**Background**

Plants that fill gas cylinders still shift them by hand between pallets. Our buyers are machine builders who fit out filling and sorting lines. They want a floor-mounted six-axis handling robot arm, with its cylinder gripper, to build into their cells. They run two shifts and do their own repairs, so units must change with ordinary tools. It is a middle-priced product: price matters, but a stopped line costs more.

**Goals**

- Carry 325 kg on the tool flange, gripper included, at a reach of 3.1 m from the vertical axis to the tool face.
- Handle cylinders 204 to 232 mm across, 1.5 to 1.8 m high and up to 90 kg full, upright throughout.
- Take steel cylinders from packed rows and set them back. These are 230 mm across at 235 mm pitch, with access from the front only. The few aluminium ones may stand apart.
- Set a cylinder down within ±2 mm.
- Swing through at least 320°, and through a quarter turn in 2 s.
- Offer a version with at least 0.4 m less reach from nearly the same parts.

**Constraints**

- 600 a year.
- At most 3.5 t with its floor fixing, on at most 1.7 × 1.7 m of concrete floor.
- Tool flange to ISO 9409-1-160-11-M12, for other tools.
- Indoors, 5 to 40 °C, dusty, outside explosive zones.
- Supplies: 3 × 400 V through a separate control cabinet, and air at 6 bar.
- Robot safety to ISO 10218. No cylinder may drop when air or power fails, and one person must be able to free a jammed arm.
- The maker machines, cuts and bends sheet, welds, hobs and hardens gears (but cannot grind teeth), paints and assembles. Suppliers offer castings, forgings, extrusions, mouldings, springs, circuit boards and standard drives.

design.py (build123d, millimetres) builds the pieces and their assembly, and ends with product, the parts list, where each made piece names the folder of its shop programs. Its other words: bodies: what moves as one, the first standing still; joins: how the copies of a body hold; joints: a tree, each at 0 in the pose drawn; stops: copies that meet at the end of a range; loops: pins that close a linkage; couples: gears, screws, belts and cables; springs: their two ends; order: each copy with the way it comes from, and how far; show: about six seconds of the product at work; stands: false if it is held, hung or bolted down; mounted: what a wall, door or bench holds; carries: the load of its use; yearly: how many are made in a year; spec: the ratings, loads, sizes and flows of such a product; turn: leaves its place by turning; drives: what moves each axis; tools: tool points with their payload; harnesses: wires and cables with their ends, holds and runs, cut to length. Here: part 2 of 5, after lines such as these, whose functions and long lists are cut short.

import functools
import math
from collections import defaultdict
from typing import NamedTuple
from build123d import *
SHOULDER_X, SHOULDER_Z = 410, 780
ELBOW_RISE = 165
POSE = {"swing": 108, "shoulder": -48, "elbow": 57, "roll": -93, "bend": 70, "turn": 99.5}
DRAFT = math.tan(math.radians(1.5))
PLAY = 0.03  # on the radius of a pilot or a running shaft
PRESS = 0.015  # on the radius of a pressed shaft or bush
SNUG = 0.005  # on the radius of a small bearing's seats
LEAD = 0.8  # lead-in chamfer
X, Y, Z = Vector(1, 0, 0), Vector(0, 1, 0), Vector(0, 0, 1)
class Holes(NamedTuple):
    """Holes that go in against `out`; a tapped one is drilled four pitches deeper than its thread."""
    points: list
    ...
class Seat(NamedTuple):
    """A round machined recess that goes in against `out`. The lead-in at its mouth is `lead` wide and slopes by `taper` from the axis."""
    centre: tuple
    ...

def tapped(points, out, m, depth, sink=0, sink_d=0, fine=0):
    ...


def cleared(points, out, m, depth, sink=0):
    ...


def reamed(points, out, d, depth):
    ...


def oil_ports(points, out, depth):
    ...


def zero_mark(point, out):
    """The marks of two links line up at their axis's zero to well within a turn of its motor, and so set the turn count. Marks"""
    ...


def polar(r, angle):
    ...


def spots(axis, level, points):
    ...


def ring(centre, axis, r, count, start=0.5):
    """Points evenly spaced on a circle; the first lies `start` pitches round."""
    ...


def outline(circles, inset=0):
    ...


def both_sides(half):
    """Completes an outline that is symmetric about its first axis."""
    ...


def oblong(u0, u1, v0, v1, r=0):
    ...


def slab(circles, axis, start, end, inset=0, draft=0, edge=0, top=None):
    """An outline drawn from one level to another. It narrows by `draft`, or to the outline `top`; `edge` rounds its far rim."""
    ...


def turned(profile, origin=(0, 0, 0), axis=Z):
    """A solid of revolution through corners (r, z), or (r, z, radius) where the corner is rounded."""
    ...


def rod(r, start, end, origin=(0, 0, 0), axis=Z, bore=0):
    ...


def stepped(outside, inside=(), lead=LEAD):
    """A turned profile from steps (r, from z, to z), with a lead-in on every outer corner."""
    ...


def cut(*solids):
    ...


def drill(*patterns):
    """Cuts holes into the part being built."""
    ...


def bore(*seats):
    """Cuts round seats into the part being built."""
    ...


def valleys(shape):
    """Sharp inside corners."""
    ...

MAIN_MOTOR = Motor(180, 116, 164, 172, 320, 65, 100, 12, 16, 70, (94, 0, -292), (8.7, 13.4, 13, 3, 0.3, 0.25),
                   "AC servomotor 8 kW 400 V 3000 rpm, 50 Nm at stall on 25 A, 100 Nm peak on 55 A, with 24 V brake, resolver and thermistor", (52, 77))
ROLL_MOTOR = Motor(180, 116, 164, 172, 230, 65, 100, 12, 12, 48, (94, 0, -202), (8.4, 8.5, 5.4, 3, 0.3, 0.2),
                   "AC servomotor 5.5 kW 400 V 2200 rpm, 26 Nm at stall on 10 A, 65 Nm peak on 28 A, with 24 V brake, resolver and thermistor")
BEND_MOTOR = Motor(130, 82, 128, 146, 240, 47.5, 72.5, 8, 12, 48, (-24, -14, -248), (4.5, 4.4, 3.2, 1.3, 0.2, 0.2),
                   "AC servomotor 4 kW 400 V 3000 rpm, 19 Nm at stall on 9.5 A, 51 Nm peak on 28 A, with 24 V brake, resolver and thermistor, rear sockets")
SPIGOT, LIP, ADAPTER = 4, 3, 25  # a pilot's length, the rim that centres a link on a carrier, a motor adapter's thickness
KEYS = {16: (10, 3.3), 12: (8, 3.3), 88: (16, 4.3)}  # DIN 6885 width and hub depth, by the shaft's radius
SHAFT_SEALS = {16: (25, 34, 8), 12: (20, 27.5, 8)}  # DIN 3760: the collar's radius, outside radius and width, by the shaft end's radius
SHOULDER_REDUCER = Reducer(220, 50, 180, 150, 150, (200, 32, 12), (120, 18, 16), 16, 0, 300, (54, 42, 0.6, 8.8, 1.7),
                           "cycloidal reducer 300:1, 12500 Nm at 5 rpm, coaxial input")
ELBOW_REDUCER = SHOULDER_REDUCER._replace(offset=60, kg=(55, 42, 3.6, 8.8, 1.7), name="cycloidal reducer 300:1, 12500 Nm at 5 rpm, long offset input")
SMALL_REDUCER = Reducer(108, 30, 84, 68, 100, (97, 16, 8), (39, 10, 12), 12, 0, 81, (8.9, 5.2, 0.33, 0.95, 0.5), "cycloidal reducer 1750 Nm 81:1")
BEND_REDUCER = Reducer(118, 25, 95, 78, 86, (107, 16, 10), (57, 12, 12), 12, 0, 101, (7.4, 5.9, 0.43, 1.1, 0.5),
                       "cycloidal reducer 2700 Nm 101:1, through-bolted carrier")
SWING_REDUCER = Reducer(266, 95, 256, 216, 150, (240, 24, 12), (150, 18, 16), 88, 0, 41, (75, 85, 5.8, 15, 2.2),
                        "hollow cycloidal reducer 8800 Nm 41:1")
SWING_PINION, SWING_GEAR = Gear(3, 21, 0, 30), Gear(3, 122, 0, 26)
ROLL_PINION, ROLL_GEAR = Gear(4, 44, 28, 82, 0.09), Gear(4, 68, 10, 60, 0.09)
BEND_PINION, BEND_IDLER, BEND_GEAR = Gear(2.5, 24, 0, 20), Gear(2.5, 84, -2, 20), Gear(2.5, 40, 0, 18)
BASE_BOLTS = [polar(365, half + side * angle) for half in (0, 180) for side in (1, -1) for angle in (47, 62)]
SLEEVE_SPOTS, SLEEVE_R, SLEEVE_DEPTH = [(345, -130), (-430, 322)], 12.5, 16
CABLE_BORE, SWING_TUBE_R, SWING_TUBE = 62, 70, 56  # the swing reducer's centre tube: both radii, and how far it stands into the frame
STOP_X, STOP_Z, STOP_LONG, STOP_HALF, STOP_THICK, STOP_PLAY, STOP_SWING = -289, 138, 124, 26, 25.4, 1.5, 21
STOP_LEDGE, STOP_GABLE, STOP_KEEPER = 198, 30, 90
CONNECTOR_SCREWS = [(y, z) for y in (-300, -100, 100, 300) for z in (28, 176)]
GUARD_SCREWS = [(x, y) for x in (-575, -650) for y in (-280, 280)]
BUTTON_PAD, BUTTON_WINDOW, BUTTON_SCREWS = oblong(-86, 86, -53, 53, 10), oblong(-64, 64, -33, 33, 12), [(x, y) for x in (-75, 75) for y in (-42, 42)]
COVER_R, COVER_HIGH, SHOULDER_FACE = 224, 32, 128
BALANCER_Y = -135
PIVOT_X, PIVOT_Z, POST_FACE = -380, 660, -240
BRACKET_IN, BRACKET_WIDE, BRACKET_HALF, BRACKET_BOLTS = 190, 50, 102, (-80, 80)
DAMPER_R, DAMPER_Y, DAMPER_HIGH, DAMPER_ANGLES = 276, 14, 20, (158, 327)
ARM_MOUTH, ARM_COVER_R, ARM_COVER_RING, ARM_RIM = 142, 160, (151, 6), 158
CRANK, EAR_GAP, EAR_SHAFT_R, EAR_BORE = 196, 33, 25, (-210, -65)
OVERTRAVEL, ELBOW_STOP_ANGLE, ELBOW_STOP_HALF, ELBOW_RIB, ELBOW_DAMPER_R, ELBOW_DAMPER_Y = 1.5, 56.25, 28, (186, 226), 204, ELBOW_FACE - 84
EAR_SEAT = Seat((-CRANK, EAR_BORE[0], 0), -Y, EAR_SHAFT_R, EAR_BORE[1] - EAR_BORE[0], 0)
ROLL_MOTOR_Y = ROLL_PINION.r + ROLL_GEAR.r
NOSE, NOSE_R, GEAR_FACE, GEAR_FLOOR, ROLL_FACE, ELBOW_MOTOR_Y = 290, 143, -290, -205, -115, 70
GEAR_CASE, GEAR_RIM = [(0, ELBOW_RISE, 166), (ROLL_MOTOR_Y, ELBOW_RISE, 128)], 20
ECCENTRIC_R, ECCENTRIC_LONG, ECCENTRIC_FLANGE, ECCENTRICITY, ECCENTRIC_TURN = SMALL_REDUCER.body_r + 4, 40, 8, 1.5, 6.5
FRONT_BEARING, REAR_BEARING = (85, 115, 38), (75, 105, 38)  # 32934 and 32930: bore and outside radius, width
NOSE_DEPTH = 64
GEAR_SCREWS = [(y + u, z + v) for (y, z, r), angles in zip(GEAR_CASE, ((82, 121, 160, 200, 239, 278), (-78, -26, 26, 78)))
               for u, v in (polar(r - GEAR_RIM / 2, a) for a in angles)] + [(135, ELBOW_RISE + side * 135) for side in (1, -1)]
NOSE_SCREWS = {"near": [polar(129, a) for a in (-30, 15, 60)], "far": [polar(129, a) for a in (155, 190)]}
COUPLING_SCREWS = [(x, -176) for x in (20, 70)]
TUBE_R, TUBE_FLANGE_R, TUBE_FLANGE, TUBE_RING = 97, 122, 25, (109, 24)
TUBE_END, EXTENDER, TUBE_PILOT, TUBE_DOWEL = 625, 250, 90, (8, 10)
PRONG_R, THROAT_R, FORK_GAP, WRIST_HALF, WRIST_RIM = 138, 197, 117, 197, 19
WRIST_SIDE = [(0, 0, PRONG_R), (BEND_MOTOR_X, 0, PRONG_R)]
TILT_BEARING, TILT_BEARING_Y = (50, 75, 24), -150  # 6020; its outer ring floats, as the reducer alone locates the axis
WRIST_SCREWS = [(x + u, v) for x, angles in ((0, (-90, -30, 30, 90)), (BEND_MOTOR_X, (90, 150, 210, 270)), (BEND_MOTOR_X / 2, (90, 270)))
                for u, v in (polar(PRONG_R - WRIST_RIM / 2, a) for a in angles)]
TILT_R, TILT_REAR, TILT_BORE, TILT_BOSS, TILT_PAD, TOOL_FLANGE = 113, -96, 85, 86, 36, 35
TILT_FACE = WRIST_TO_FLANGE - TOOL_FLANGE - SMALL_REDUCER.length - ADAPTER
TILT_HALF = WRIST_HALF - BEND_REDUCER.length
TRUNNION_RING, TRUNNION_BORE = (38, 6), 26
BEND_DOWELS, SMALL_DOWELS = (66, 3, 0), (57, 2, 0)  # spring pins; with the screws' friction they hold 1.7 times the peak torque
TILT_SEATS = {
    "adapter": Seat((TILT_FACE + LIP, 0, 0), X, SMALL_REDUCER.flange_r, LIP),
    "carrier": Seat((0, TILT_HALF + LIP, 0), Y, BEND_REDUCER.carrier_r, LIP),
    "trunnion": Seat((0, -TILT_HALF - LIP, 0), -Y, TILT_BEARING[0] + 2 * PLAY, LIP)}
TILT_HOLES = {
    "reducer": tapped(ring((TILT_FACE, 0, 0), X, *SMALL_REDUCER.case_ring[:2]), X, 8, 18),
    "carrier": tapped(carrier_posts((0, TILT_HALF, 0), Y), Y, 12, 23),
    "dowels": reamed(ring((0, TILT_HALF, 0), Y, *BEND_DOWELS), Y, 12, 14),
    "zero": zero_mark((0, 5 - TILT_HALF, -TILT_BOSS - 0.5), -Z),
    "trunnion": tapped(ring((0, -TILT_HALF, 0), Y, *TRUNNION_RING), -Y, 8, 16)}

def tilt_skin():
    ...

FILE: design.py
@functools.cache
def tilt_room():
    with BuildPart() as room:
        add(rod(TILT_BORE, TILT_REAR - 30, TILT_FACE + 40, axis=X))
        cut(rod(70, TILT_HALF - TILT_PAD, TILT_HALF, axis=Y))
        add(rod(TRUNNION_BORE, -TILT_HALF - 40, TILT_HALF + 40, axis=Y))
    return room.part


def make_tilt_housing():
    with BuildPart() as tilt:
        add(tilt_skin())
        cut(tilt_room())
        bore(*TILT_SEATS.values())
        drill(*TILT_HOLES.values())
    return tilt.part


# ---------------------------------------------------------------- Cast covers
WRIST_COVER_HIGH, WRIST_COVER_WALL = 33, 6
WRIST_COVER_HOLES = cleared(spots(Z, WRIST_COVER_HIGH, WRIST_SCREWS), Z, 6, 9, WRIST_COVER_HIGH - 9)


def wrist_cover_skin():
    return slab(WRIST_SIDE, Z, 0, WRIST_COVER_HIGH, draft=2 * DRAFT, edge=18)


def wrist_cover_room():
    with BuildPart() as room:
        add(slab(WRIST_SIDE, Z, -10, WRIST_COVER_HIGH - WRIST_COVER_WALL, inset=WRIST_COVER_WALL, draft=2 * DRAFT, edge=12))
        cut(*[rod(WRIST_RIM / 2, -10, WRIST_COVER_HIGH, (*spot, 0)) for spot in WRIST_SCREWS])
    return room.part


def make_wrist_cover():
    with BuildPart() as cover:
        add(wrist_cover_skin())
        cut(wrist_cover_room())
        drill(WRIST_COVER_HOLES)
    return cover.part


GEAR_COVER, CAP_BOSS, CAP_R, CAP_DEEP, SPUN = 18, 40, 120, 110, 1.9
CAP_SEAT, CAP_PILOT = GEAR_COVER + 2, CAP_R - 0.7  # both milled; the play is more than spinning, milling and two coats of paint can take
GEAR_COVER_TAB = [(145, 130, 6), (120, 194, 18), (95, 130, 6)]
GEAR_SLEEVE_R, GEAR_BORE = 50, 42
GEAR_COVER_SIDE = [(y, 0, r) for y, _, r in GEAR_CASE]
GEAR_COVER_SEAT = Seat((0, 0, 0), -Z, 62.5, 12)
GEAR_COVER_HOLES = cleared([(y, z - ELBOW_RISE, GEAR_COVER) for y, z in GEAR_SCREWS], Z, 8, 12, GEAR_COVER - 12)
CAP_WAYS = [Vector(polar(1, a)) for a in (60, 180, 300)]
CAP_SCREWS = [tapped([way * CAP_PILOT + Z * (CAP_BOSS - 10)], way, 6, 20) for way in CAP_WAYS]


@functools.cache
def gear_cover_blank():
    with BuildPart() as cover:
        add(slab(GEAR_COVER_SIDE, Z, 0, GEAR_COVER, draft=2 * DRAFT, edge=6))
        add(slab(GEAR_COVER_TAB, Z, 0, 11, draft=2 * DRAFT, edge=3))
        add(turned([(CAP_R - 17, GEAR_COVER - 2), (CAP_R + 7, GEAR_COVER - 2), (CAP_R + 6, CAP_SEAT), (CAP_PILOT, CAP_SEAT), (CAP_PILOT, CAP_BOSS - 2),
                    (CAP_PILOT - 2, CAP_BOSS), (CAP_R - 15, CAP_BOSS, 3)]))
        cut(turned([(0, 9), (76, 9, 8), (90, GEAR_COVER + 2), (0, GEAR_COVER + 2)], (ROLL_MOTOR_Y, 0, 0)))
        cut(turned([(0, -10), (GEAR_SLEEVE_R + 3, -10), (GEAR_SLEEVE_R + 5, 30), (0, 30)]))
    return cover.part


def make_gear_cover():
    with BuildPart() as cover:
        add(gear_cover_blank())
        bore(GEAR_COVER_SEAT)
        drill(GEAR_COVER_HOLES, *CAP_SCREWS)
    return cover.part


# ---------------------------------------------------------------- Balancer, drawn about its pivot; z points to the ear and x up
CAN_R, CAN_WALL, CAN_REAR, CAN_FRONT, CAN_NOSE, CAN_FLANGE_R = 175, 13, -150, 486, 490, 198
SPRING_FLOOR, INNER_FLOOR, GUIDE_R, ROD_R = 462, 454, 42, 30
PIVOT_R, PIVOT_SHOULDER, PIVOT_END = 30, BRACKET_IN - 2.7, BRACKET_IN + BRACKET_WIDE - 4
CAN_RING, CAN_PILOT = (182, 8), 165
CAN_LUG = [(CAN_R - 8, 108, 0), (CAN_R + 10, 140, 17), (CAN_R - 8, 172, 0)]
CAN_HOLES = {
    "cover": tapped(ring((0, 0, CAN_REAR), Z, *CAN_RING), -Z, 12, 22),
    "lug": Holes([Vector(CAN_LUG[1][0], 12, CAN_LUG[1][1])], Y, 13.5, 24)}


@functools.cache
def balancer_skin():
    with BuildPart() as skin:
        add(turned([(0, CAN_REAR), (CAN_FLANGE_R, CAN_REAR), (CAN_FLANGE_R, CAN_REAR + 36, 5), (CAN_R, CAN_REAR + 42, 8), (CAN_R, CAN_FRONT - 2, 18),
                    (68, CAN_FRONT, 6), (62, CAN_NOSE), (0, CAN_NOSE)]))
        add(turned([(0, -PIVOT_SHOULDER), (46, -PIVOT_SHOULDER), (100, 0), (46, PIVOT_SHOULDER), (0, PIVOT_SHOULDER)], axis=Y))
        fillet(valleys(skin.part), 10)
        add([slab(CAN_LUG, Y, 0, side * 12, draft=2 * DRAFT) for side in (1, -1)])
    return skin.part


@functools.cache
def balancer_room():
    return turned([(0, CAN_REAR - 40), (CAN_R - CAN_WALL, CAN_REAR - 40), (CAN_R - CAN_WALL, SPRING_FLOOR, 5), (89, SPRING_FLOOR, 2),
                   (88, INNER_FLOOR), (0, INNER_FLOOR)])


def make_balancer_housing():
    with BuildPart() as can:
        add([balancer_skin(), rod(PIVOT_R - PLAY, -PIVOT_END, PIVOT_END, axis=Y)])
        cut(balancer_room(), rod(GUIDE_R, INNER_FLOOR - 1, CAN_NOSE), rod(CAN_PILOT, CAN_REAR, CAN_REAR + SPIGOT + 1))
        drill(*CAN_HOLES.values())
    return can.part


BRACKET_REACH, BRACKET_FOOT, BRACKET_BORE = POST_FACE - PIVOT_X, 30, 32.5
BRACKET_SIDE = both_sides([(BRACKET_REACH, BRACKET_HALF, 0), (BRACKET_REACH - BRACKET_FOOT + 6, BRACKET_HALF - 6, 6),
                           (BRACKET_REACH - BRACKET_FOOT - 10, 64, -10), (0, 0, 56)])
BRACKET_SEAT = Seat((0, 0, 0), -Z, BRACKET_BORE, BRACKET_WIDE)
BRACKET_HOLES = cleared([(BRACKET_REACH - BRACKET_FOOT, y, BRACKET_WIDE / 2) for y in BRACKET_BOLTS], -X, 16, BRACKET_FOOT)


def make_pivot_bracket():
    with BuildPart() as bracket:
        extrude(outline(BRACKET_SIDE), BRACKET_WIDE, dir=Z)
        bore(BRACKET_SEAT)
        drill(BRACKET_HOLES)
    return bracket.part


# ---------------------------------------------------------------- Turned pieces
def turned_piece(profile, *holes, outside=(), inside=()):
    """`outside` and `inside` are grooves: level, radius and width."""
    with BuildPart() as piece:
        add(turned(profile))
        for z, r, width in outside:
            cut(rod(2 * r, z, z + width, bore=r))
        for z, r, width in inside:
            cut(rod(r, z, z + width))
        drill(*holes)
    return piece.part


SLEEVE = stepped([(SLEEVE_R - 0.01, -SLEEVE_DEPTH, SLEEVE_DEPTH)], [(6, -SLEEVE_DEPTH, SLEEVE_DEPTH)])


def make_guide_sleeve():
    return turned_piece(SLEEVE)


# The liner keeps the trunk on the swing axis and off the iron, so that its whole free length shares the twist
LINER_LONG, LINER_SEAT, LINER_BORE, LINER_RIM = 270, 40, 50, 8
CABLE_LINER = [(LINER_BORE, -LINER_LONG, 8), (CABLE_BORE - 2, -LINER_LONG, 1), (CABLE_BORE - 2, -LINER_SEAT - 6), (CABLE_BORE + 0.1, -LINER_SEAT), (CABLE_BORE + 0.1, 0),
               (CABLE_BORE + 5, 0), (CABLE_BORE + 5, LINER_RIM, 2), (LINER_BORE, LINER_RIM, 14)]


def make_cable_liner():
    return turned_piece(CABLE_LINER)


def adapter_bore(motor, reducer, high):
    _, seal_r, seal = SHAFT_SEALS[motor.shaft_r]
    floor = SPIGOT + 1
    return [(motor.pilot_r, 0, floor), (seal_r, floor, floor + seal), (seal_r - 4, floor + seal, high - floor), (reducer.carrier_r - 8, high - floor, high)]


COVER_RIM, COVER_RING, COVER_CORD = 12, (200, 16, 0), 7
COVER_GROOVE, OIL_CORD = (24, COVER_R + 2.8, 5), 4  # level, radius and width; the O-ring in it is squeezed by 20%
SHOULDER_PORTS = [polar(168, a) for a in (68, 30, -56)]  # fill, level and drain
SHOULDER_COVER = stepped([(126, 0, COVER_RIM), (COVER_R, COVER_RIM, 21), (COVER_R + 5.85, 21, COVER_HIGH)], adapter_bore(MAIN_MOTOR, SHOULDER_REDUCER, COVER_HIGH))
SHOULDER_COVER_HOLES = {
    "ring": cleared(ring((0, 0, COVER_RIM), Z, *COVER_RING), -Z, 8, COVER_HIGH - COVER_RIM),
    "motor": tapped(ring((0, 0, 0), Z, MAIN_MOTOR.bolt_r, 4), -Z, 12, 15),
    "oil": oil_ports(spots(Z, COVER_RIM, SHOULDER_PORTS), -Z, COVER_HIGH - COVER_RIM)}


def make_shoulder_cover():
    return turned_piece(SHOULDER_COVER, *SHOULDER_COVER_HOLES.values(), outside=[COVER_GROOVE])


ROLL_ADAPTER = stepped([(ROLL_MOTOR.corner_r, 0, ADAPTER)], adapter_bore(ROLL_MOTOR, SMALL_REDUCER, ADAPTER))
ROLL_ADAPTER_HOLES = {
    "ring": cleared(ring((0, 0, 0), Z, *SMALL_REDUCER.case_ring[:2]), -Z, 8, ADAPTER - 10, 10),
    "motor": tapped(ring((0, 0, 0), Z, ROLL_MOTOR.bolt_r, 4), -Z, 12, ADAPTER)}
WRIST_ADAPTER = stepped([(SMALL_REDUCER.flange_r - PLAY, 0, ADAPTER)], adapter_bore(BEND_MOTOR, SMALL_REDUCER, ADAPTER))
WRIST_ADAPTER_HOLES = {
    "ring": cleared(ring((0, 0, 0), Z, *SMALL_REDUCER.case_ring[:2]), -Z, 8, ADAPTER),
    "sunk": cleared(ring((0, 0, ADAPTER), Z, SMALL_REDUCER.case_ring[0], 4, 0), Z, 8, ADAPTER - 10, 10),
    "motor": cleared(ring((0, 0, ADAPTER), Z, BEND_MOTOR.bolt_r, 4), Z, 8, ADAPTER - 10, 10)}


def make_roll_adapter():
    return turned_piece(ROLL_ADAPTER, *ROLL_ADAPTER_HOLES.values())


ECCENTRIC_RIM, ECCENTRIC_SLOT, ECCENTRIC_PLAY = SMALL_REDUCER.flange_r + 6, 11.113, 0.08  # it turns in a running fit, H8/e8
ROLL_ECCENTRIC = stepped([(ECCENTRIC_RIM, 0, ECCENTRIC_FLANGE), (ECCENTRIC_R - ECCENTRIC_PLAY, ECCENTRIC_FLANGE, ECCENTRIC_LONG)],
                         [(SMALL_REDUCER.body_r - 2.5, 0, ECCENTRIC_LONG)], 0.5)
ECCENTRIC_SEAT = Seat((ECCENTRICITY, 0, 0), -Z, SMALL_REDUCER.body_r, ECCENTRIC_LONG, 0.5)
ECCENTRIC_SLOTS = [[p.rotate(Axis.Z, turn) + X * ECCENTRICITY for turn in (-ECCENTRIC_TURN, 0, ECCENTRIC_TURN)] for p in ring((0, 0, 0), Z, *SMALL_REDUCER.case_ring[:2])]
ECCENTRIC_NOTCHES = ring((0, 0, 0), Z, ECCENTRIC_RIM, 8, 0)


def make_roll_eccentric():
    with BuildPart() as eccentric:
        add(turned(ROLL_ECCENTRIC))
        bore(ECCENTRIC_SEAT)
        with BuildSketch():
            for slot in ECCENTRIC_SLOTS:
                SlotArc(Edge.make_three_point_arc(*slot), ECCENTRIC_SLOT)
            with Locations(ECCENTRIC_NOTCHES):
                Circle(ECCENTRIC_SLOT / 2)
        extrude(amount=ECCENTRIC_FLANGE, dir=Z, mode=Mode.SUBTRACT)
    return eccentric.part


def make_wrist_adapter():
    return turned_piece(WRIST_ADAPTER, *WRIST_ADAPTER_HOLES.values())


def tube_flange(z, bore_r):
    """The bolted front end that the arm tube and the extender share."""
    return [(TUBE_R, z - TUBE_FLANGE, 0.8), (TUBE_FLANGE_R, z - TUBE_FLANGE), (TUBE_FLANGE_R, z), (TUBE_PILOT - PLAY, z),
            (TUBE_PILOT - PLAY, z + SPIGOT - LEAD), (TUBE_PILOT - LEAD, z + SPIGOT), (bore_r, z + SPIGOT)]


def tube_flange_holes(z):
    return cleared(ring((0, 0, z - TUBE_FLANGE), Z, *TUBE_RING), -Z, 12, TUBE_FLANGE)


SHIM = 1  # between the roll gear and the rear bearing, chosen at assembly to set the preload of both bearings
TUBE_START, REAR_SEAT_END, TUBE_SHOULDER = GEAR_FLOOR - SHIM - SPIGOT, GEAR_FLOOR + REAR_BEARING[2] + 3, NOSE - NOSE_DEPTH + FRONT_BEARING[2]
TUBE_SEAL_R, TUBE_BORES, GEAR_RING = 95, (45, 62, 72), (61, 12)
GEAR_DOWELS = (64, 2, 0)  # spring pins between the roll gear's screws, in drilled holes
TUBE_SEATS = [(REAR_BEARING[0] - LEAD, TUBE_START), (REAR_BEARING[0] + 2 * PRESS, TUBE_START + LEAD), (REAR_BEARING[0] + 2 * PRESS, REAR_SEAT_END),
              (81, REAR_SEAT_END), (81, 210), (FRONT_BEARING[0] + 2 * PRESS, 222), (FRONT_BEARING[0] + 2 * PRESS, TUBE_SHOULDER),
              (TUBE_SEAL_R - 1, TUBE_SHOULDER), (TUBE_SEAL_R, TUBE_SHOULDER + 3), (TUBE_SEAL_R, NOSE + 4), (TUBE_R, NOSE + 6)]
ARM_TUBE = [(TUBE_BORES[0], TUBE_START), *TUBE_SEATS, *tube_flange(TUBE_END, TUBE_BORES[2]), (TUBE_BORES[2], 330), (TUBE_BORES[1], 270),
            (TUBE_BORES[1], -110), (TUBE_BORES[0], -165)]
OUTLET_AT, OUTLET_R = Vector(0, 0, 415), 35  # the tool's lines leave the tube here
# The wrist's cables twist inside a smooth guide tube on the roll axis, and the tool's lines wind round it
GUIDE_TUBE, GUIDE_TUBE_WALL, GUIDE_CLAMP_Z, LINES_CLAMP_Z = (-395, 730), 2, 380, 340
POST_WAY, ACCESSORY_WAY = Vector(polar(1, 166)), Vector(polar(1, 207))
TUBE_HOLES = {"flange": tube_flange_holes(TUBE_END), "gear": tapped(ring((0, 0, TUBE_START), Z, *GEAR_RING), -Z, 12, 24),
              "gear dowels": Holes(ring((0, 0, TUBE_START), Z, *GEAR_DOWELS), -Z, 12, 14),
              "post": tapped([POST_WAY * TUBE_R + Z * 567], POST_WAY, 12, TUBE_R - TUBE_BORES[2] + 1),
              "guide": tapped([(0, -TUBE_R, GUIDE_CLAMP_Z)], -Y, 8, TUBE_R - TUBE_BORES[2] + 1),
              "lines": tapped([(-TUBE_R, 0, LINES_CLAMP_Z)], -X, 8, TUBE_R - TUBE_BORES[2] + 1),
              "dowel": reamed([(0, -TUBE_RING[0], TUBE_END)], Z, *TUBE_DOWEL), "zero": zero_mark((0, TUBE_R, NOSE + 14), Y)}
EXTENDER_BORE, EXTENDER_CLAMPS = 76, (200, 76)  # the inner clamp is closed through the open front end
ARM_EXTENDER = [(TUBE_PILOT + LEAD, 0), (TUBE_FLANGE_R, 0), (TUBE_FLANGE_R, 32), (TUBE_R, 58, 12), *tube_flange(EXTENDER, EXTENDER_BORE),
                (EXTENDER_BORE, SPIGOT + 1), (TUBE_PILOT, SPIGOT + 1), (TUBE_PILOT, LEAD)]
EXTENDER_HOLES = {"flange": tube_flange_holes(EXTENDER), "rear": tapped(ring((0, 0, 0), Z, *TUBE_RING), -Z, 12, 23),
                  "clamps": tapped([(TUBE_R, 0, z) for z in EXTENDER_CLAMPS], X, 8, TUBE_R - EXTENDER_BORE + 1),
                  "accessory": tapped([ACCESSORY_WAY * TUBE_R + Z * 170], ACCESSORY_WAY, 8, 10),
                  "dowel": reamed([(TUBE_RING[0], 0, EXTENDER)], Z, *TUBE_DOWEL), "rear dowel": reamed([(TUBE_RING[0], 0, 0)], -Z, *TUBE_DOWEL)}


def make_arm_tube():
    with BuildPart() as tube:
        add(turned(ARM_TUBE))
        cut(rod(OUTLET_R, 0, TUBE_R + 1, OUTLET_AT, -X))
        drill(*TUBE_HOLES.values())
    return tube.part


def make_guide_tube():
    r = BUNDLES["guide"] / 2
    return joined(rod(r, *GUIDE_TUBE, bore=r - GUIDE_TUBE_WALL))


def make_extender():
    return turned_piece(ARM_EXTENDER, *EXTENDER_HOLES.values())


TRUNNION_LONG = -TILT_BEARING_Y - TILT_HALF
TRUNNION = stepped([(TILT_BEARING[0] + PRESS, 0, TRUNNION_LONG), (TILT_BEARING[0] + 6, TRUNNION_LONG, TRUNNION_LONG + 6)], [(TRUNNION_BORE, 0, TRUNNION_LONG + 6)])
TRUNNION_HOLES = cleared(ring((0, 0, TRUNNION_LONG + 6), Z, *TRUNNION_RING), Z, 8, TRUNNION_LONG - 2, 8)


def make_trunnion():
    return turned_piece(TRUNNION, TRUNNION_HOLES)


IDLER_BEARING, IDLER_LIFT = (12.5, 26, 15), 4  # 6205
IDLER_AXLE = stepped([(10 - PLAY, -15, 0), (16, 0, IDLER_LIFT), (IDLER_BEARING[0] + SNUG, IDLER_LIFT, 23)], [(5.5, -15, 9), (9, 9, 23)], 0.5)
# Level, radius and width of the grooves for circlips DIN 471 25 and DIN 472 52.
AXLE_GROOVE, IDLER_GROOVE = (IDLER_LIFT + IDLER_BEARING[2], 11.95, 1.3), (IDLER_BEARING[2], 27.5, 2.15)


def make_idler_axle():
    return turned_piece(IDLER_AXLE, outside=[AXLE_GROOVE])


CARRIER_DOWELS = reamed(ring((0, 0, 0), Z, *SMALL_DOWELS), -Z, 12, 14)

# The tool face is ISO 9409-1-160-11-M12.
TOOL_R, TOOL_PILOT, TOOL_RECESS, TOOL_RING = 100, 50, 8, (80, 12, 6)
TOOL_FLANGE_PROFILE = stepped([(73.5, -LIP, 10), (TOOL_R, 10, TOOL_FLANGE)],
                              [(SMALL_REDUCER.carrier_r, -LIP, 0), (16, 0, TOOL_FLANGE - TOOL_RECESS), (TOOL_PILOT, TOOL_FLANGE - TOOL_RECESS, TOOL_FLANGE)])
TOOL_HOLES = {
    "carrier": cleared(ring((0, 0, TOOL_FLANGE - TOOL_RECESS), Z, *SMALL_REDUCER.out_ring[:2]), Z, 12, 14, 13),
    "tool": tapped(ring((0, 0, TOOL_FLANGE), Z, *TOOL_RING)[1:], Z, 12, 25),
    "dowel": reamed(ring((0, 0, TOOL_FLANGE), Z, *TOOL_RING)[:1], Z, 12, 14),
    "carrier dowels": CARRIER_DOWELS,
    "zero": zero_mark((0, TOOL_R, 16), Y)}


def make_tool_flange():
    return turned_piece(TOOL_FLANGE_PROFILE, *TOOL_HOLES.values())


# Inside the balancer: sizes
PISTON_HIGH, NUT_SINK, ROD_BODY, ROD_NOSE, EAR_NECK, EAR_THICK = 60, 12, 580, 42, 105, 56
ROD_THREAD, ROD_PITCH = 36, 2  # a full stroke swings the stress in it by 22 MPa either way
ROD_TAIL, ROD_THREADS = PISTON_HIGH + 27, (45, 37)
EAR_BEARING = (EAR_SHAFT_R, 45, 28)  # BS2-2210-2RS, greased through the groove in its outer ring
PISTON = stepped([(156, 0, 30), (120, 30, 40), (90, 40, 50), (66, 50, PISTON_HIGH)], [(42, 0, NUT_SINK), (ROD_THREAD / 2 + 0.5, NUT_SINK, PISTON_HIGH)])
PISTON_ROD = stepped([(ROD_THREAD / 2, -ROD_TAIL, 0), (ROD_R - PLAY, 0, ROD_BODY), (ROD_THREAD / 2, ROD_BODY, ROD_BODY + ROD_NOSE)], lead=2)
ROD_RELIEF = (16.5, 5)  # radius and width of the round groove behind the ear's thread
GUIDE_START, WIPER, GREASE_GROOVES = 360, (35, 7), [(z, ROD_R + 1.5, 5) for z in (415, 465)]
GUIDE_BORE = ROD_R + 0.05  # pressing closes it by 0.025, which leaves 0.04 round the chromed rod
GUIDE_BUSH = stepped([(38, GUIDE_START, INNER_FLOOR - 10), (64, INNER_FLOOR - 10, INNER_FLOOR), (GUIDE_R + 2 * PRESS, INNER_FLOOR, CAN_NOSE)],
                     [(GUIDE_BORE, GUIDE_START, CAN_NOSE - WIPER[1]), (WIPER[0], CAN_NOSE - WIPER[1], CAN_NOSE)])
EAR_SHAFT = stepped([(EAR_SHAFT_R + PRESS, 0, EAR_SEAT.depth - 2)], lead=1)
EAR_SHAFT_HOLE = tapped([(0, 0, 0)], -Z, 20, 40)
EAR_SIDE = both_sides([(0, 0, 57), (-68, 58, -30), (-EAR_NECK, 28, 0)])
EAR_BEARING_SEAT = Seat((0, 0, EAR_THICK / 2), Z, EAR_BEARING[1] - PRESS, (EAR_THICK + EAR_BEARING[2]) / 2)
EAR_OPENING = EAR_BEARING_SEAT._replace(r=EAR_BEARING[1] - 3, depth=EAR_THICK, lead=0)
NIPPLE_WAY = Vector(polar(1, 120))
EAR_HOLES = {"rod": tapped([(-EAR_NECK, 0, 0)], -X, ROD_THREAD, ROD_NOSE + 3, fine=ROD_PITCH), "securing": tapped([(20 - EAR_NECK, 28, 0)], Y, 10, 12),
             "grease": tapped([NIPPLE_WAY * EAR_SIDE[0][2]], NIPPLE_WAY, 6, 13)}


class Spring(NamedTuple):
    """It stands on a step of the piston, `seat` high, and presses on the housing at `floor`."""
    wire: float
    outer: float
    coils: float
    free: float
    seat: float
    floor: float


# Together they pull 34 kN with the lower arm upright and 74 kN at full reach. There they are 33 mm or more short of solid, at 690 MPa
# without Wahl's factor, of the 780 that EN 13906-1 allows. They are hot-coiled from ground bar, shot-peened and preset, and the middle one
# is wound left-handed, so that the coils cannot mesh
SPRINGS = {"Outer spring": Spring(34, 312, 7, 775, 30, SPRING_FLOOR), "Middle spring": Spring(26, 236, 9.5, 770, 40, SPRING_FLOOR),
           "Inner spring": Spring(20, 176, 12, 715, 50, INNER_FLOOR)}
SPRING_GRADE = "52CrMoV4, hardened and tempered to 1650 MPa"

EAR_AT = (Pos(SHOULDER_X, BALANCER_Y, SHOULDER_Z) * Rot(0, POSE["shoulder"], 0) * Pos(-CRANK, 0, 0)).position
PIVOT_AT = Vector(PIVOT_X, BALANCER_Y, PIVOT_Z)
EAR_REACH = (EAR_AT - PIVOT_AT).length
PISTON_AT = EAR_REACH - EAR_NECK - ROD_BODY - PISTON_HIGH


def make_piston():
    return turned_piece(PISTON)


def make_piston_rod():
    with BuildPart() as piston_rod:
        add(turned(PISTON_ROD))
        r, width = ROD_RELIEF
        with Locations((0, 0, ROD_BODY + width / 2 + 0.1)):
            Torus(r + width / 2, width / 2, mode=Mode.SUBTRACT)
    return piston_rod.part


def make_guide_bush():
    return turned_piece(GUIDE_BUSH, inside=GREASE_GROOVES)


def make_ear_shaft():
    return turned_piece(EAR_SHAFT, EAR_SHAFT_HOLE)


def make_ear():
    with BuildPart() as ear:
        extrude(outline(EAR_SIDE), EAR_THICK / 2, both=True)
        bore(EAR_BEARING_SEAT, EAR_OPENING)
        drill(*EAR_HOLES.values())
    return ear.part


def fitted_length(spring):
    return spring.floor - PISTON_AT - spring.seat


def coil(spring):
    with BuildPart() as tube:
        add(rod(spring.outer / 2, 0, fitted_length(spring), bore=spring.outer / 2 - spring.wire))
    return tube.part


def make_outer_spring():
    return coil(SPRINGS["Outer spring"])


def make_middle_spring():
    return coil(SPRINGS["Middle spring"])


def make_inner_spring():
    return coil(SPRINGS["Inner spring"])


CAN_LID = 16
BALANCER_COVER = [(0, 26), (40, 26), (46, -SPIGOT), (CAN_PILOT - 1, -SPIGOT), (CAN_PILOT - 0.1, -3), (CAN_PILOT - 0.1, 0), (CAN_FLANGE_R - 2, 0),
                  (CAN_FLANGE_R - 2, CAN_LID - 2), (CAN_FLANGE_R - 4, CAN_LID), (125, CAN_LID), (72, 30), (64, 38), (0, 38)]
BALANCER_COVER_HOLES = cleared(ring((0, 0, CAN_LID), Z, *CAN_RING), Z, 12, CAN_LID)


def make_balancer_cover():
    return turned_piece(BALANCER_COVER, BALANCER_COVER_HOLES)


# ---------------------------------------------------------------- Gears
def teeth(gear):
    """Involute teeth of 20 degrees; one is centred on +x."""
    base, root = gear.r * math.cos(math.radians(20)), gear.r - 1.25 * gear.module

    def half_angle(r):
        roll = [math.acos(min(base / radius, 1)) for radius in (gear.r, r)]
        return math.degrees((math.pi * gear.module / 2 - gear.backlash) / (2 * gear.r) + math.tan(roll[0]) - roll[0] - math.tan(roll[1]) + roll[1])

    low = max(base, root)
    flank = [low + (gear.tip - low) * share for share in (0, 0.45, 1)]
    with BuildSketch() as sketch:
        with BuildLine():
            for k in range(gear.teeth):
                at, following = (360 * n / gear.teeth for n in (k, k + 1))
                for side in (-1, 1):
                    ThreePointArc([polar(r, at + side * half_angle(r)) for r in flank])
                    if low > root:
                        Line(polar(root, at + side * half_angle(low)), polar(low, at + side * half_angle(low)))
                Line(polar(gear.tip, at - half_angle(gear.tip)), polar(gear.tip, at + half_angle(gear.tip)))
                Line(polar(root, at + half_angle(low)), polar(root, following - half_angle(low)))
        make_face()
    return Plane.XY.offset(gear.start) * sketch.sketch


def keyway(shaft_r, start, end, play=0):
    width, depth = KEYS[shaft_r]
    return slab(oblong(shaft_r - 2, shaft_r + depth - 10 * play, play - width / 2, width / 2 - play), Z, start, end)


def plain_blank(gear, bore_r):
    return stepped([(gear.tip, gear.start, gear.end)], [(bore_r, gear.start, gear.end)], 0.5)


def toothed(gear, blank, *holes, key=0):
    with BuildPart() as gaps:
        add(rod(gear.tip + 1, gear.start, gear.end))
        extrude(teeth(gear), gear.end - gear.start, dir=Z, mode=Mode.SUBTRACT)
    with BuildPart() as wheel:
        add(turned([(min(r, gear.tip - 0.02), z) for r, z in blank]))
        cut(gaps.part)
        if key:
            cut(keyway(key, gear.start, gear.end))
        drill(*holes)
    return wheel.part


def keyed_gear(gear, shaft_r):
    """It goes on warm; a pinion is drawn on by the thread in the shaft's end, so that no force passes the motor's bearings."""
    return toothed(gear, plain_blank(gear, shaft_r), key=shaft_r)


def make_swing_pinion():
    return keyed_gear(SWING_PINION, MAIN_MOTOR.shaft_r)


def make_swing_gear():
    return keyed_gear(SWING_GEAR, SWING_REDUCER.shaft_r)


def make_bend_pinion():
    return keyed_gear(BEND_PINION, BEND_MOTOR.shaft_r)


def make_bend_gear():
    return keyed_gear(BEND_GEAR, BEND_REDUCER.shaft_r)


IDLER_BLANK = stepped([(BEND_IDLER.tip, BEND_IDLER.start, BEND_IDLER.end)], [(23.5, BEND_IDLER.start, 0), (IDLER_BEARING[1] - SNUG, 0, BEND_IDLER.end)], 0.5)
ROLL_PINION_BLANK = stepped([(76, -LIP, ROLL_PINION.start), (ROLL_PINION.tip, ROLL_PINION.start, ROLL_PINION.end)],
                            [(SMALL_REDUCER.carrier_r, -LIP, 0), (16, 0, 28), (52, 28, ROLL_PINION.end)], 0.5)
ROLL_PINION_HOLES = cleared(ring((0, 0, 28), Z, *SMALL_REDUCER.out_ring[:2]), Z, 12, 28)
GEAR_SLEEVE_END = GEAR_FLOOR - GEAR_FACE + GEAR_COVER + 4
ROLL_GEAR_BLANK = stepped([(84, 0, ROLL_GEAR.start), (ROLL_GEAR.tip, ROLL_GEAR.start, ROLL_GEAR.end), (GEAR_SLEEVE_R, ROLL_GEAR.end, GEAR_SLEEVE_END)],
                          [(REAR_BEARING[0] + PLAY, 0, SPIGOT), (GEAR_BORE, SPIGOT, GEAR_SLEEVE_END)], 0.5)
ROLL_GEAR_HOLES = cleared(ring((0, 0, ROLL_GEAR.end), Z, *GEAR_RING), Z, 12, ROLL_GEAR.end - SPIGOT)
ROLL_GEAR_DOWELS = TUBE_HOLES["gear dowels"]._replace(points=ring((0, 0, SPIGOT), Z, *GEAR_DOWELS))


def make_bend_idler():
    z, r, width = IDLER_GROOVE
    with BuildPart() as idler:
        add(toothed(BEND_IDLER, IDLER_BLANK))
        cut(rod(r, z, z + width))
    return idler.part


def make_roll_pinion():
    return toothed(ROLL_PINION, ROLL_PINION_BLANK, ROLL_PINION_HOLES, CARRIER_DOWELS)


def make_roll_gear():
    return toothed(ROLL_GEAR, ROLL_GEAR_BLANK, ROLL_GEAR_HOLES, ROLL_GEAR_DOWELS)


# ---------------------------------------------------------------- Spun covers; z rises from the inside of the floor to the rim
BUNDLES = {"trunk": 36, "arm": 35, "upper": 23, "wrist": 15, "tool": 25, "lines": 19, "orange": 19, "conduit": 75, "hoses": 16, "guide": 32,
           "leads": 8}  # diameters that the clamps close on
PLUG_WAY, ARM_COVER_DEEP = 38, 56  # with the split bushing out, the plugs pass beside the bundle
ARM_COVER_FORM = [(PLUG_WAY, 0), (84, 0, 24), (134, ARM_COVER_DEEP, -8), (ARM_COVER_R, ARM_COVER_DEEP)]
ARM_COVER_HOLES = cleared(ring((0, 0, ARM_COVER_DEEP - SPUN), Z, *ARM_COVER_RING), -Z, 6, SPUN)
CAP_BORES = [(0, BUNDLES["wrist"]), (-28, 26)]  # the bushing grips the wrist's cables on the roll axis, and lets the tool's lines slide and turn
CAP_FORM = [(PLUG_WAY + 10, 0), (76, 0, 12), (CAP_R, 34, 12), (CAP_R, CAP_DEEP)]
CAP_HOLES = [cleared([Vector(way.X, -way.Y) * (CAP_R + SPUN) + Z * (CAP_DEEP - CAP_BOSS + CAP_SEAT + 10)], Vector(way.X, -way.Y), 6, 3) for way in CAP_WAYS]


def spun(form, *holes):
    """A shell over a form of corners (r, z, radius); the radius is negative where the form is hollow."""
    ways = [(Vector(b[:2]) - Vector(a[:2])).normalized() for a, b in zip(form, form[1:])]
    outer = []
    for (r, z, *radius), before, after in zip(form, ways[:1] + ways, ways + ways[-1:]):
        shift = (before + after).cross(Z) * (SPUN / (1 + before.dot(after)))
        outer.append((r + shift.X, z + shift.Y, *[abs(x + SPUN) for x in radius]))
    return turned_piece(outer + [(r, z, *map(abs, radius)) for r, z, *radius in form[::-1]], *holes)


def make_arm_cover():
    return spun(ARM_COVER_FORM, ARM_COVER_HOLES)


def make_rear_cap():
    return spun(CAP_FORM, *CAP_HOLES)


# ---------------------------------------------------------------- Sheet and plate
K_FACTOR = 0.43


class Sheet(NamedTuple):
    """A flat blank with cut holes (x, y, d) and windows. Its bends (x, angle) lie across x; `drilled` holes follow the bending."""
    t: float
    shape: list
    holes: list = ()
    bends: list = ()
    drilled: list = ()
    windows: list = ()

    @property
    def r(self):
        return bend_radius(self.t)


def bend_radius(t):
    return math.ceil((1.5 if t < 12 else 2) * t)


def allowance(t, angle=90):
    return math.radians(abs(angle)) * (bend_radius(t) + K_FACTOR * t)


def setback(t):
    """From the outside of a square bend back to its bend line."""
    return bend_radius(t) + t - allowance(t) / 2


def folded(sheet):
    with BuildPart() as blank:
        with BuildSketch():
            add(outline(sheet.shape))
            for window in sheet.windows:
                add(outline(window), mode=Mode.SUBTRACT)
            for x, y, d in sheet.holes:
                with Locations((x, y)):
                    Circle(d / 2, mode=Mode.SUBTRACT)
        extrude(amount=sheet.t, dir=Z)
    place, start = Location(), -3000
    with BuildPart() as piece:
        for line, angle in [*sheet.bends, (3000, 0)]:
            end = line - allowance(sheet.t, angle) / 2
            leg = blank.part & slab(oblong(start, end, -3000, 3000), Z, -1, sheet.t + 1)
            add(place * leg)
            if angle:
                centre, start = Vector(end, 0, sheet.t + sheet.r), 2 * line - end
                revolve(place * leg.faces().sort_by(Axis.X)[-1], Axis(centre, -Y).located(place), angle)
                place = place * Pos(centre) * Rot(0, -angle, 0) * Pos(-start, 0, -centre.Z)
        drill(*sheet.drilled)
    return piece.part


PLATE, THIN, THICK, HEAVY = 31.75, 3.04, 6.35, 9.53
ANCHORS = [(450, -585), (450, 335), (245, 540), (-745, 540), (-950, 335), (-950, -585), (-745, -790), (245, -790)]  # for M20 bonded anchors
FLOOR_PLATE = Sheet(PLATE, [(x, y, 0) for x, y in ((510, -610), (510, 360), (270, 600), (-770, 600), (-1010, 360), (-1010, -610), (-770, -850), (270, -850))],
                    drilled=[tapped(spots(Z, PLATE, BASE_BOLTS), Z, 24, PLATE), reamed(spots(Z, PLATE, SLEEVE_SPOTS), Z, 2 * SLEEVE_R, SLEEVE_DEPTH),
                             cleared(spots(Z, PLATE, ANCHORS), Z, 20, PLATE)])

# The guard lies face down in its own coordinates: x runs rearward. It stands 130 from the sockets' mouths, where a side-entry hood takes 76
# and 20 more to pull, and is open at both ends: the power cables leave to the left, signal cable and hoses to the right.
GUARD_SPAN, GUARD_FOLDS = (-330, 400), [(790, 12), (867, 78)]
GUARD = Sheet(THIN, oblong(530, 1054, *GUARD_SPAN, 4), [(-x, y, 9) for x, y in GUARD_SCREWS], GUARD_FOLDS)

# Connector plate: x across the base, y up, z into the base. Layout
PANEL_SOCKETS, SIGNAL_SOCKET, AIR_INLETS = [(45, 134), (45, 70)], (-266, 136), [(-266, 101), (-266, 68)]
# The sockets' flange, cut-out and screws are those of size 24B to EN 175301-801.
SOCKET_FLANGE, SOCKET_WINDOW, SOCKET_SCREWS = (140, 43, 4), (112, 35), [(x, y) for x in (-65, 65) for y in (-16, 16)]
BATTERY_AT, BATTERY_SIZE, BATTERY_FOOT, BATTERY_SCREWS = Vector(-231, 102, THICK), (30, 58, 54), (30, 84, 4), [(0, -36), (0, 36)]
BOARD_SIZE, BOARD_THICK, STANDOFF = (160, 84), 1.6, 14
BOARD_SCREWS = [(x, y) for x in (-75, 0, 75) for y in (-37, 37)]
BOARD_SPOTS = {"Measurement board": (-133, 102), "Brake board": (200, 102)}
PARTITION_X, PARTITION_SCREWS = -24, [(-42, 70), (-42, 134)]
CONNECTOR_HOLES = {
    "sockets": tapped([(x + u, y + v, 0) for x, y in PANEL_SOCKETS for u, v in SOCKET_SCREWS], -Z, 4, THICK),
    "signal": tapped([(*SIGNAL_SOCKET, 0)], -Z, 20, THICK, fine=1.5),
    "air": tapped(spots(Z, 0, AIR_INLETS), -Z, 16, THICK, fine=1.5),
    "battery": tapped([BATTERY_AT + p for p in BATTERY_SCREWS], Z, 4, THICK),
    "partition": tapped(spots(Z, THICK, PARTITION_SCREWS), Z, 4, THICK),
    "boards": tapped([(x + u, y + v, THICK) for x, y in BOARD_SPOTS.values() for u, v in BOARD_SCREWS], Z, 3, THICK)}
CONNECTOR_PLATE = Sheet(THICK, oblong(-312, 312, 14, 190, 6), [(*p, 7) for p in CONNECTOR_SCREWS], drilled=list(CONNECTOR_HOLES.values()),
                        windows=[oblong(*[mid + side * size / 2 for mid, size in zip(spot, SOCKET_WINDOW) for side in (-1, 1)], 3) for spot in PANEL_SOCKETS])
# An earthed steel wall parts the measurement board from the power sockets
PARTITION = Sheet(THIN, oblong(PARTITION_X - 26, PARTITION_X + 80, 52, 152, 4), [(*p, 4.5) for p in PARTITION_SCREWS], [(PARTITION_X - setback(THIN), 90)])

# The enable button, and one for each axis; a brake lets go only while both are held
BUTTONS, BUTTON_R, BUTTON_LONG, BRAKE_AMPS = [(48, 0), *[(x, y) for y in (16, -16) for x in (-48, -20, 8)]], 8, 26, 1
BUTTON_PLATE = Sheet(THIN, BUTTON_PAD, [(*p, 7) for p in BUTTON_SCREWS] + [(*p, 2 * BUTTON_R + 0.2) for p in BUTTONS])

SWING_STOP = Sheet(STOP_THICK, both_sides([(STOP_LONG - 3, STOP_HALF - 3, 3), (0, 0, STOP_HALF)]), drilled=[tapped([(STOP_KEEPER, 0, STOP_THICK)], Z, 8, STOP_THICK)])

# Elbow stop
ELBOW_STOP_ENDS = [(*tuple(Vector(r, -DAMPER_HIGH - 3).rotate(Axis.Z, ELBOW_STOP_HALF))[:2], 3) for r in (219, 187)]
ELBOW_STOP = Sheet(50.8, both_sides([(84, 0, 140), *ELBOW_STOP_ENDS, (24, 0, -160)]),
                   drilled=[cleared([p for p in ring((0, 0, 0), Z, *ELBOW_REDUCER.case_ring[:2]) if p.X > 185], -Z, 12, 50.8)])

# Brackets on the arm housing's nose: x up from the roll axis, y toward the lower arm, z forward.
HOSE_CLAMPS = {"low": (-150, -305), "high": (70, -305), "motors": (40, -190)}
HOSE_BRACKET = Sheet(THICK, [(*HOSE_CLAMPS["low"], 20), (*HOSE_CLAMPS["high"], 20), (116, -60, 16), (0, 0, -108), (-72, -100, 14)],
                     [(z, -y, 9) for y, z in NOSE_SCREWS["near"]], drilled=[tapped(spots(Z, 0, HOSE_CLAMPS.values()), -Z, 8, THICK)])
TRUNK_CLAMP = (25, 200)
TRUNK_BRACKET = Sheet(THICK, [(*TRUNK_CLAMP, 18), (-24, 130, 16), (0, 0, -108), (56, 119, 16)], [(z, -y, 9) for y, z in NOSE_SCREWS["far"]],
                      drilled=[tapped([(*TRUNK_CLAMP, THICK)], Z, 8, THICK)])

# Coupling bracket: x down from the elbow axis, y rearward, z out along the elbow motor.
COUPLING_DROP, COUPLING_X, COUPLING_OUT, COUPLING_BOLTS, LOOP_CLAMP_OUT = 214, 50, 205, (-50, 50), 310
TAIL_CLAMP = (290, 120)  # on an arm of the bracket; it takes the twist off the plugs
COUPLING_BRACKET = Sheet(THICK, [(524, -82, 8), (524, -13, 8), (355, 15, -20), (321, TAIL_CLAMP[0], 18), (235, 15, -20), (170, -13, 8), (170, -82, 8)],
                         [(-z, -x, 9) for x, z in COUPLING_SCREWS], [(COUPLING_DROP - setback(THICK), 90)],
                         [cleared([(COUPLING_DROP, -COUPLING_X, COUPLING_OUT + z) for z in COUPLING_BOLTS], X, 8, THICK),
                          tapped([(COUPLING_DROP, -COUPLING_X, LOOP_CLAMP_OUT)], X, 8, THICK), tapped([(COUPLING_DROP - THICK, *TAIL_CLAMP)], -X, 8, THICK)])

# A swivel between flange and gripper carries air and current across the last axis
SWIVEL_LONG, SWIVEL_R, SWIVEL_RING, SWIVEL_INLET, SWIVEL_OUTLET = 150, 135, (4, 58), Vector(-200, 0, 31), Vector(-125, 0, 108)
SWIVEL_THREADS = tapped([(SWIVEL_R, y, sum(SWIVEL_RING) / 2) for y in (-15, 15)], X, 8, 17)
# Stay: x away from the tool's axis, z along it from the turn reducer's flange.
STAY_RISE = SMALL_REDUCER.length - SMALL_REDUCER.flange + TOOL_FLANGE
STAY_BOLTS = [p for p in ring((0, 0, 0), Z, *SMALL_REDUCER.case_ring[:2]) if p.X > 90]
STAY_FOOT = 106  # from here it slopes, clear of the wrist's prong
STAY_SLOPE = (SWIVEL_R - STAY_FOOT - bend_radius(THIN)) * math.sqrt(2)
STAY_FOLDS = [(STAY_FOOT + allowance(THIN, 45) / 2, 45), (STAY_FOOT + STAY_SLOPE + 1.5 * allowance(THIN, 45), 45)]
SWIVEL_STAY = Sheet(THIN, oblong(85.5, 266, -29, 29, 4), [(p.X, p.Y, 9) for p in STAY_BOLTS], STAY_FOLDS,
                    [cleared([p + (THIN, 0, STAY_RISE) for p in SWIVEL_THREADS.points], X, 8, THIN)])


def make_floor_plate():
    return folded(FLOOR_PLATE)


def make_guard():
    return folded(GUARD)


def make_connector_plate():
    return folded(CONNECTOR_PLATE)


def make_partition():
    return folded(PARTITION)


def make_button_plate():
    return folded(BUTTON_PLATE)


def make_swing_stop():
    return folded(SWING_STOP)


def make_elbow_stop():
    return folded(ELBOW_STOP)


def make_hose_bracket():
    return folded(HOSE_BRACKET)


def make_trunk_bracket():
    return folded(TRUNK_BRACKET)


def make_coupling_bracket():
    return folded(COUPLING_BRACKET)


def make_swivel_stay():
    return folded(SWIVEL_STAY)


def bare_board():
    return folded(Sheet(BOARD_THICK, oblong(-BOARD_SIZE[0] / 2, BOARD_SIZE[0] / 2, -BOARD_SIZE[1] / 2, BOARD_SIZE[1] / 2), [(*p, 3.2) for p in BOARD_SCREWS]))


def make_measurement_board():
    return bare_board()


def make_brake_board():
    return bare_board()


# ---------------------------------------------------------------- Gripper: x out of the swivel
MAST_X, MAST_Y, MAST_Z, MAST_WALL = (25, 125), (-230, -80), (-735, 1550), 10
GRIP_X, GRIP_Y, MAST_MID = sum(MAST_X) / 2, -460, sum(MAST_Y) / 2
MAST_BOLTS = [(MAST_MID + y, z) for y in (-45, 45) for z in (-118, -82, 82, 118)]
MAST_DOWELS = [(MAST_MID, z) for z in (-100, 100)]
GRIPPER_ZS = (0, -610)  # a cylinder beside each pair of sleeves, so that both press alike
GRIPPER_BODY, GRIPPER_FOOT, GRIPPER_BOLTS = (340, 72, 110), 20, [(x, z) for x in (-30, 30) for z in (-44, 44)]
LIFT_Z, LIFT_BODY, LIFT_BOLTS, LIFT_AT, LIFT_TRAVEL, CARRIAGE = (420, 1445), (60, 35), (440, 750, 1290, 1425), 1105, (-550, 200), (80, 22, 120)
CARRIAGE_BOLTS = [(x, z) for x in (-25, 25) for z in (-20, 40)]
VALVE_Z, VALVE_BOLTS = (935, 1185), [(MAST_MID + y, z) for y in (-50, 50) for z in (947, 1173)]
PARKING_BOLTS = [(MAST_MID + y, z) for y in (-35, 35) for z in (-700, -620)]
HEAD_BOLTS = [(MAST_MID + y, MAST_Z[1] - 30) for y in (-45, 45)]
MAST_CLAMP, ENTRY_CLAMP = Vector(GRIP_X - 25, MAST_Y[1], 835), Vector(MAST_X[0], -118, 415)
MAST_HOSE_CLAMPS = {"upper": (MAST_X[0], -190, 755), "lower": (MAST_X[0], -205, 230), "foot": (MAST_X[0], -205, GRIPPER_ZS[1] / 2)}
# The jaws never enter a packed row. They stop 25 short of it; a slide reaches out between them, and two switched magnets, narrower than
# the cylinder, draw it into them, or set it back. They hold 1.9 times a full cylinder's 90 kg by friction, and keep hold without air
REACH_Z, REACH_TRAVEL, REACH_Y, REACH_X, REACH_HIGH = -130, 250, (MAST_Y[0] + 2, 160), (MAST_X[1], 160, 180), (85, 55)
REACH_BOLTS = [(MAST_MID + y, REACH_Z + z) for y in (-55, 0, 55) for z in (-75, 75)]
MAGNET_SIZE, MAGNET_ZS, MAGNET_VEE = (40, 84, 340), (-232, 232), 2.5
CYLINDER_R = 115
MAGNET_FACE, YOKE_X = GRIP_Y + CYLINDER_R + 1, GRIP_X + MAGNET_SIZE[0] / 2
MAGNET_BOLTS, YOKE_BOLTS = [(y, z) for y in (24, 56) for z in (-120, 120)], [(y, REACH_Z + z) for y in (-268, -246) for z in (-42, 42)]
REACH_CLAMPS = {f"reach {k}": (MAST_X[1], -120, z) for k, z in enumerate((830, 520, 210), 1)}
MAST_HOLES = {
    "hoses": tapped([*MAST_HOSE_CLAMPS.values(), ENTRY_CLAMP], -X, 8, MAST_WALL),
    "reach": tapped(spots(X, MAST_X[1], REACH_BOLTS), X, 8, MAST_WALL),
    "reach hoses": tapped(REACH_CLAMPS.values(), X, 8, MAST_WALL),
    "adapter": cleared(spots(X, MAST_X[0], MAST_BOLTS), -X, 10, MAST_WALL),
    "nuts": Holes(spots(X, MAST_X[1], MAST_BOLTS), X, 25, MAST_WALL),
    "dowels": reamed(spots(X, MAST_X[0], MAST_DOWELS), -X, 8, MAST_WALL),
    "valves": tapped(spots(X, MAST_X[0], VALVE_BOLTS), -X, 6, MAST_WALL),
    "parking": tapped(spots(X, MAST_X[0], PARKING_BOLTS), -X, 6, MAST_WALL),
    "head near": tapped(spots(X, MAST_X[0], HEAD_BOLTS), -X, 6, MAST_WALL),
    "head far": tapped(spots(X, MAST_X[1], HEAD_BOLTS), X, 6, MAST_WALL),
    "gripper": tapped([(GRIP_X + x, MAST_Y[0], level + z) for level in GRIPPER_ZS for x, z in GRIPPER_BOLTS], -Y, 8, MAST_WALL),
    "lift": tapped([(GRIP_X, MAST_Y[0], z) for z in LIFT_BOLTS], -Y, 6, MAST_WALL),
    "clamp": tapped([MAST_CLAMP], Y, 8, MAST_WALL)}


def make_mast():
    with BuildPart() as mast:
        with BuildSketch(Plane.XY.offset(MAST_Z[0])):
            with Locations((GRIP_X, MAST_MID)):
                Rectangle(MAST_X[1] - MAST_X[0], MAST_Y[1] - MAST_Y[0])
                Rectangle(MAST_X[1] - MAST_X[0] - 2 * MAST_WALL, MAST_Y[1] - MAST_Y[0] - 2 * MAST_WALL, mode=Mode.SUBTRACT)
        extrude(amount=MAST_Z[1] - MAST_Z[0])
        drill(*MAST_HOLES.values())
    return mast.part


# Tool adapter: z out of the flange, x and y as the gripper's y and z.
TOOL_ADAPTER_SIDE = both_sides([(0, 0, TOOL_R), (MAST_Y[1] - 20, 116, 20), (MAST_Y[0] + 12, 124, 12)])
WASHERS = {10: (5.25, 10, 2), 12: (6.5, 12, 2.5)}  # ISO 7089 radii and thickness, under heads and nuts that bear on aluminium
TOOL_ADAPTER_HOLES = [cleared(ring((0, 0, MAST_X[0]), Z, *TOOL_RING)[1:], Z, 12, 10, 15)._replace(sink_d=25), reamed(ring((0, 0, 0), Z, *TOOL_RING)[:1], -Z, 12, 14),
                      cleared(spots(Z, 0, MAST_BOLTS), -Z, 10, MAST_X[0]), reamed(spots(Z, MAST_X[0], MAST_DOWELS), Z, 8, 10)]


def make_tool_adapter():
    with BuildPart() as adapter:
        extrude(outline(TOOL_ADAPTER_SIDE), MAST_X[0], dir=Z)
        add(rod(TOOL_PILOT - PLAY, -SPIGOT, 0))
        drill(*TOOL_ADAPTER_HOLES)
    return adapter.part


# Jaw: x outward, y away from the mast, about the middle of its slide.
JAW_THICK, JAW_Z, JAW_BACK, JAW_OPEN, JAW_STROKE, JAW_MID = 40, 5, 70, 130, 60, 125
BAR_R, BAR_Z, BARS, JAW_BOLTS = 16, (-905, 330), [(25, JAW_MID - 86), (25, JAW_MID + 86)], [(-20, -15), (20, -15)]
PAD_R, PAD_LONG, PAD_ZS = 30, 240, (-895, 70)  # the sleeves close on cylinders of 204 to 232
JAW_SINK, JAW_COLLAR = 5, 22  # counterbores on both faces: below they take the slide's centring collars
JAW_SIDE = [(JAW_BACK - 6, -24, 6), (JAW_BACK - 10, 225, 10), (*BARS[1], 24), (-65, JAW_MID, -99), (-26, 8, 6), (-26, -24, 6)]
JAW_SEATS = [Seat((*p, JAW_THICK / 2), Z, BAR_R + 0.1, JAW_THICK, 0) for p in BARS]
JAW_HOLES = [*[cleared(spots(Z, side * JAW_THICK / 2, JAW_BOLTS), Z * side, 10, JAW_THICK - JAW_SINK, JAW_SINK)._replace(sink_d=JAW_COLLAR) for side in (1, -1)],
             cleared([(JAW_BACK, y, 0) for _, y in BARS], X, 8, JAW_BACK - BARS[0][0] - BAR_R + 2)]
BAR_HOLES = {"cross": tapped([(BAR_R, 0, level + JAW_Z + JAW_THICK / 2) for level in GRIPPER_ZS], X, 8, 2 * BAR_R), "top": tapped([(0, 0, BAR_Z[1])], Z, 10, 25)}
TIE = Sheet(HEAVY, [(45, BARS[0][1], 22), (45, BARS[1][1], 22), (*BARS[1], 22), (-65, JAW_MID, -100), (*BARS[0], 22)], [(*p, 11) for p in BARS])


def make_jaw():
    with BuildPart() as jaw:
        extrude(outline(JAW_SIDE), JAW_THICK / 2, both=True)
        bore(*JAW_SEATS)
        drill(*JAW_HOLES)
    return jaw.part


def make_grip_bar():
    with BuildPart() as bar:
        add(rod(BAR_R, *BAR_Z))
        drill(*BAR_HOLES.values())
    return bar.part


def make_bar_tie():
    return folded(TIE)

PARKING_PLATE = Sheet(THICK, [(MAST_MID + y, z, 6) for y, z in ((80, -726), (52, -586), (-52, -586), (-80, -726))], [(*p, 7) for p in PARKING_BOLTS])

# Head channel: x up its near flange, y along it, z across the mast.
HEAD_TOP, HEAD_WIDE, HEAD_FLANGE = MAST_Z[1] + 10, MAST_X[1] - MAST_X[0] + 2 * THIN + 0.2, 62
HEAD_FOLDS = [(HEAD_TOP - setback(THIN), 90), (HEAD_TOP + HEAD_WIDE - 3 * setback(THIN), 90)]
HEAD_MIRROR = HEAD_FOLDS[0][0] + HEAD_FOLDS[1][0]
HEAD_CHANNEL = Sheet(THIN, oblong(HEAD_TOP - HEAD_FLANGE, HEAD_MIRROR - HEAD_TOP + HEAD_FLANGE, 70, 340, 4),
                     [(x, -y, 7) for y, z in HEAD_BOLTS for x in (z, HEAD_MIRROR - z)], HEAD_FOLDS)

# Steady arm: x down from the carriage's middle, z away from the mast. Thickness
STEADY_THICK, STEADY_DROP, STEADY_OUT = 12.7, 70, MAST_Y[0] - LIFT_BODY[1] - CARRIAGE[1] - GRIP_Y
STEADY_ARM = Sheet(STEADY_THICK, oblong(-55, STEADY_DROP + STEADY_OUT + 11, -40, 40, 8), [], [(STEADY_DROP - setback(STEADY_THICK), 90)],
                   [cleared([(-z, x, STEADY_THICK) for x, z in CARRIAGE_BOLTS], Z, 6, STEADY_THICK), cleared([(STEADY_DROP, 0, STEADY_OUT)], X, 10, STEADY_THICK)])
STEADY_CUP = [(0, 0), (38, 0), (64, 50), (64, 80), (58, 80), (58, 66), (26, 38), (0, 38)]
STEADY_CUP_HOLE = tapped([(0, 0, 0)], -Z, 10, 38)

# Magnet yoke: x and y as the gripper's y and z. Its waist passes in front of the upper gripper cylinder
YOKE, YOKE_END, YOKE_FRONT, YOKE_WAIST = 12.7, MAGNET_ZS[1] + 140, MAGNET_FACE + 6, MAST_Y[0] - GRIPPER_BODY[1] - 4
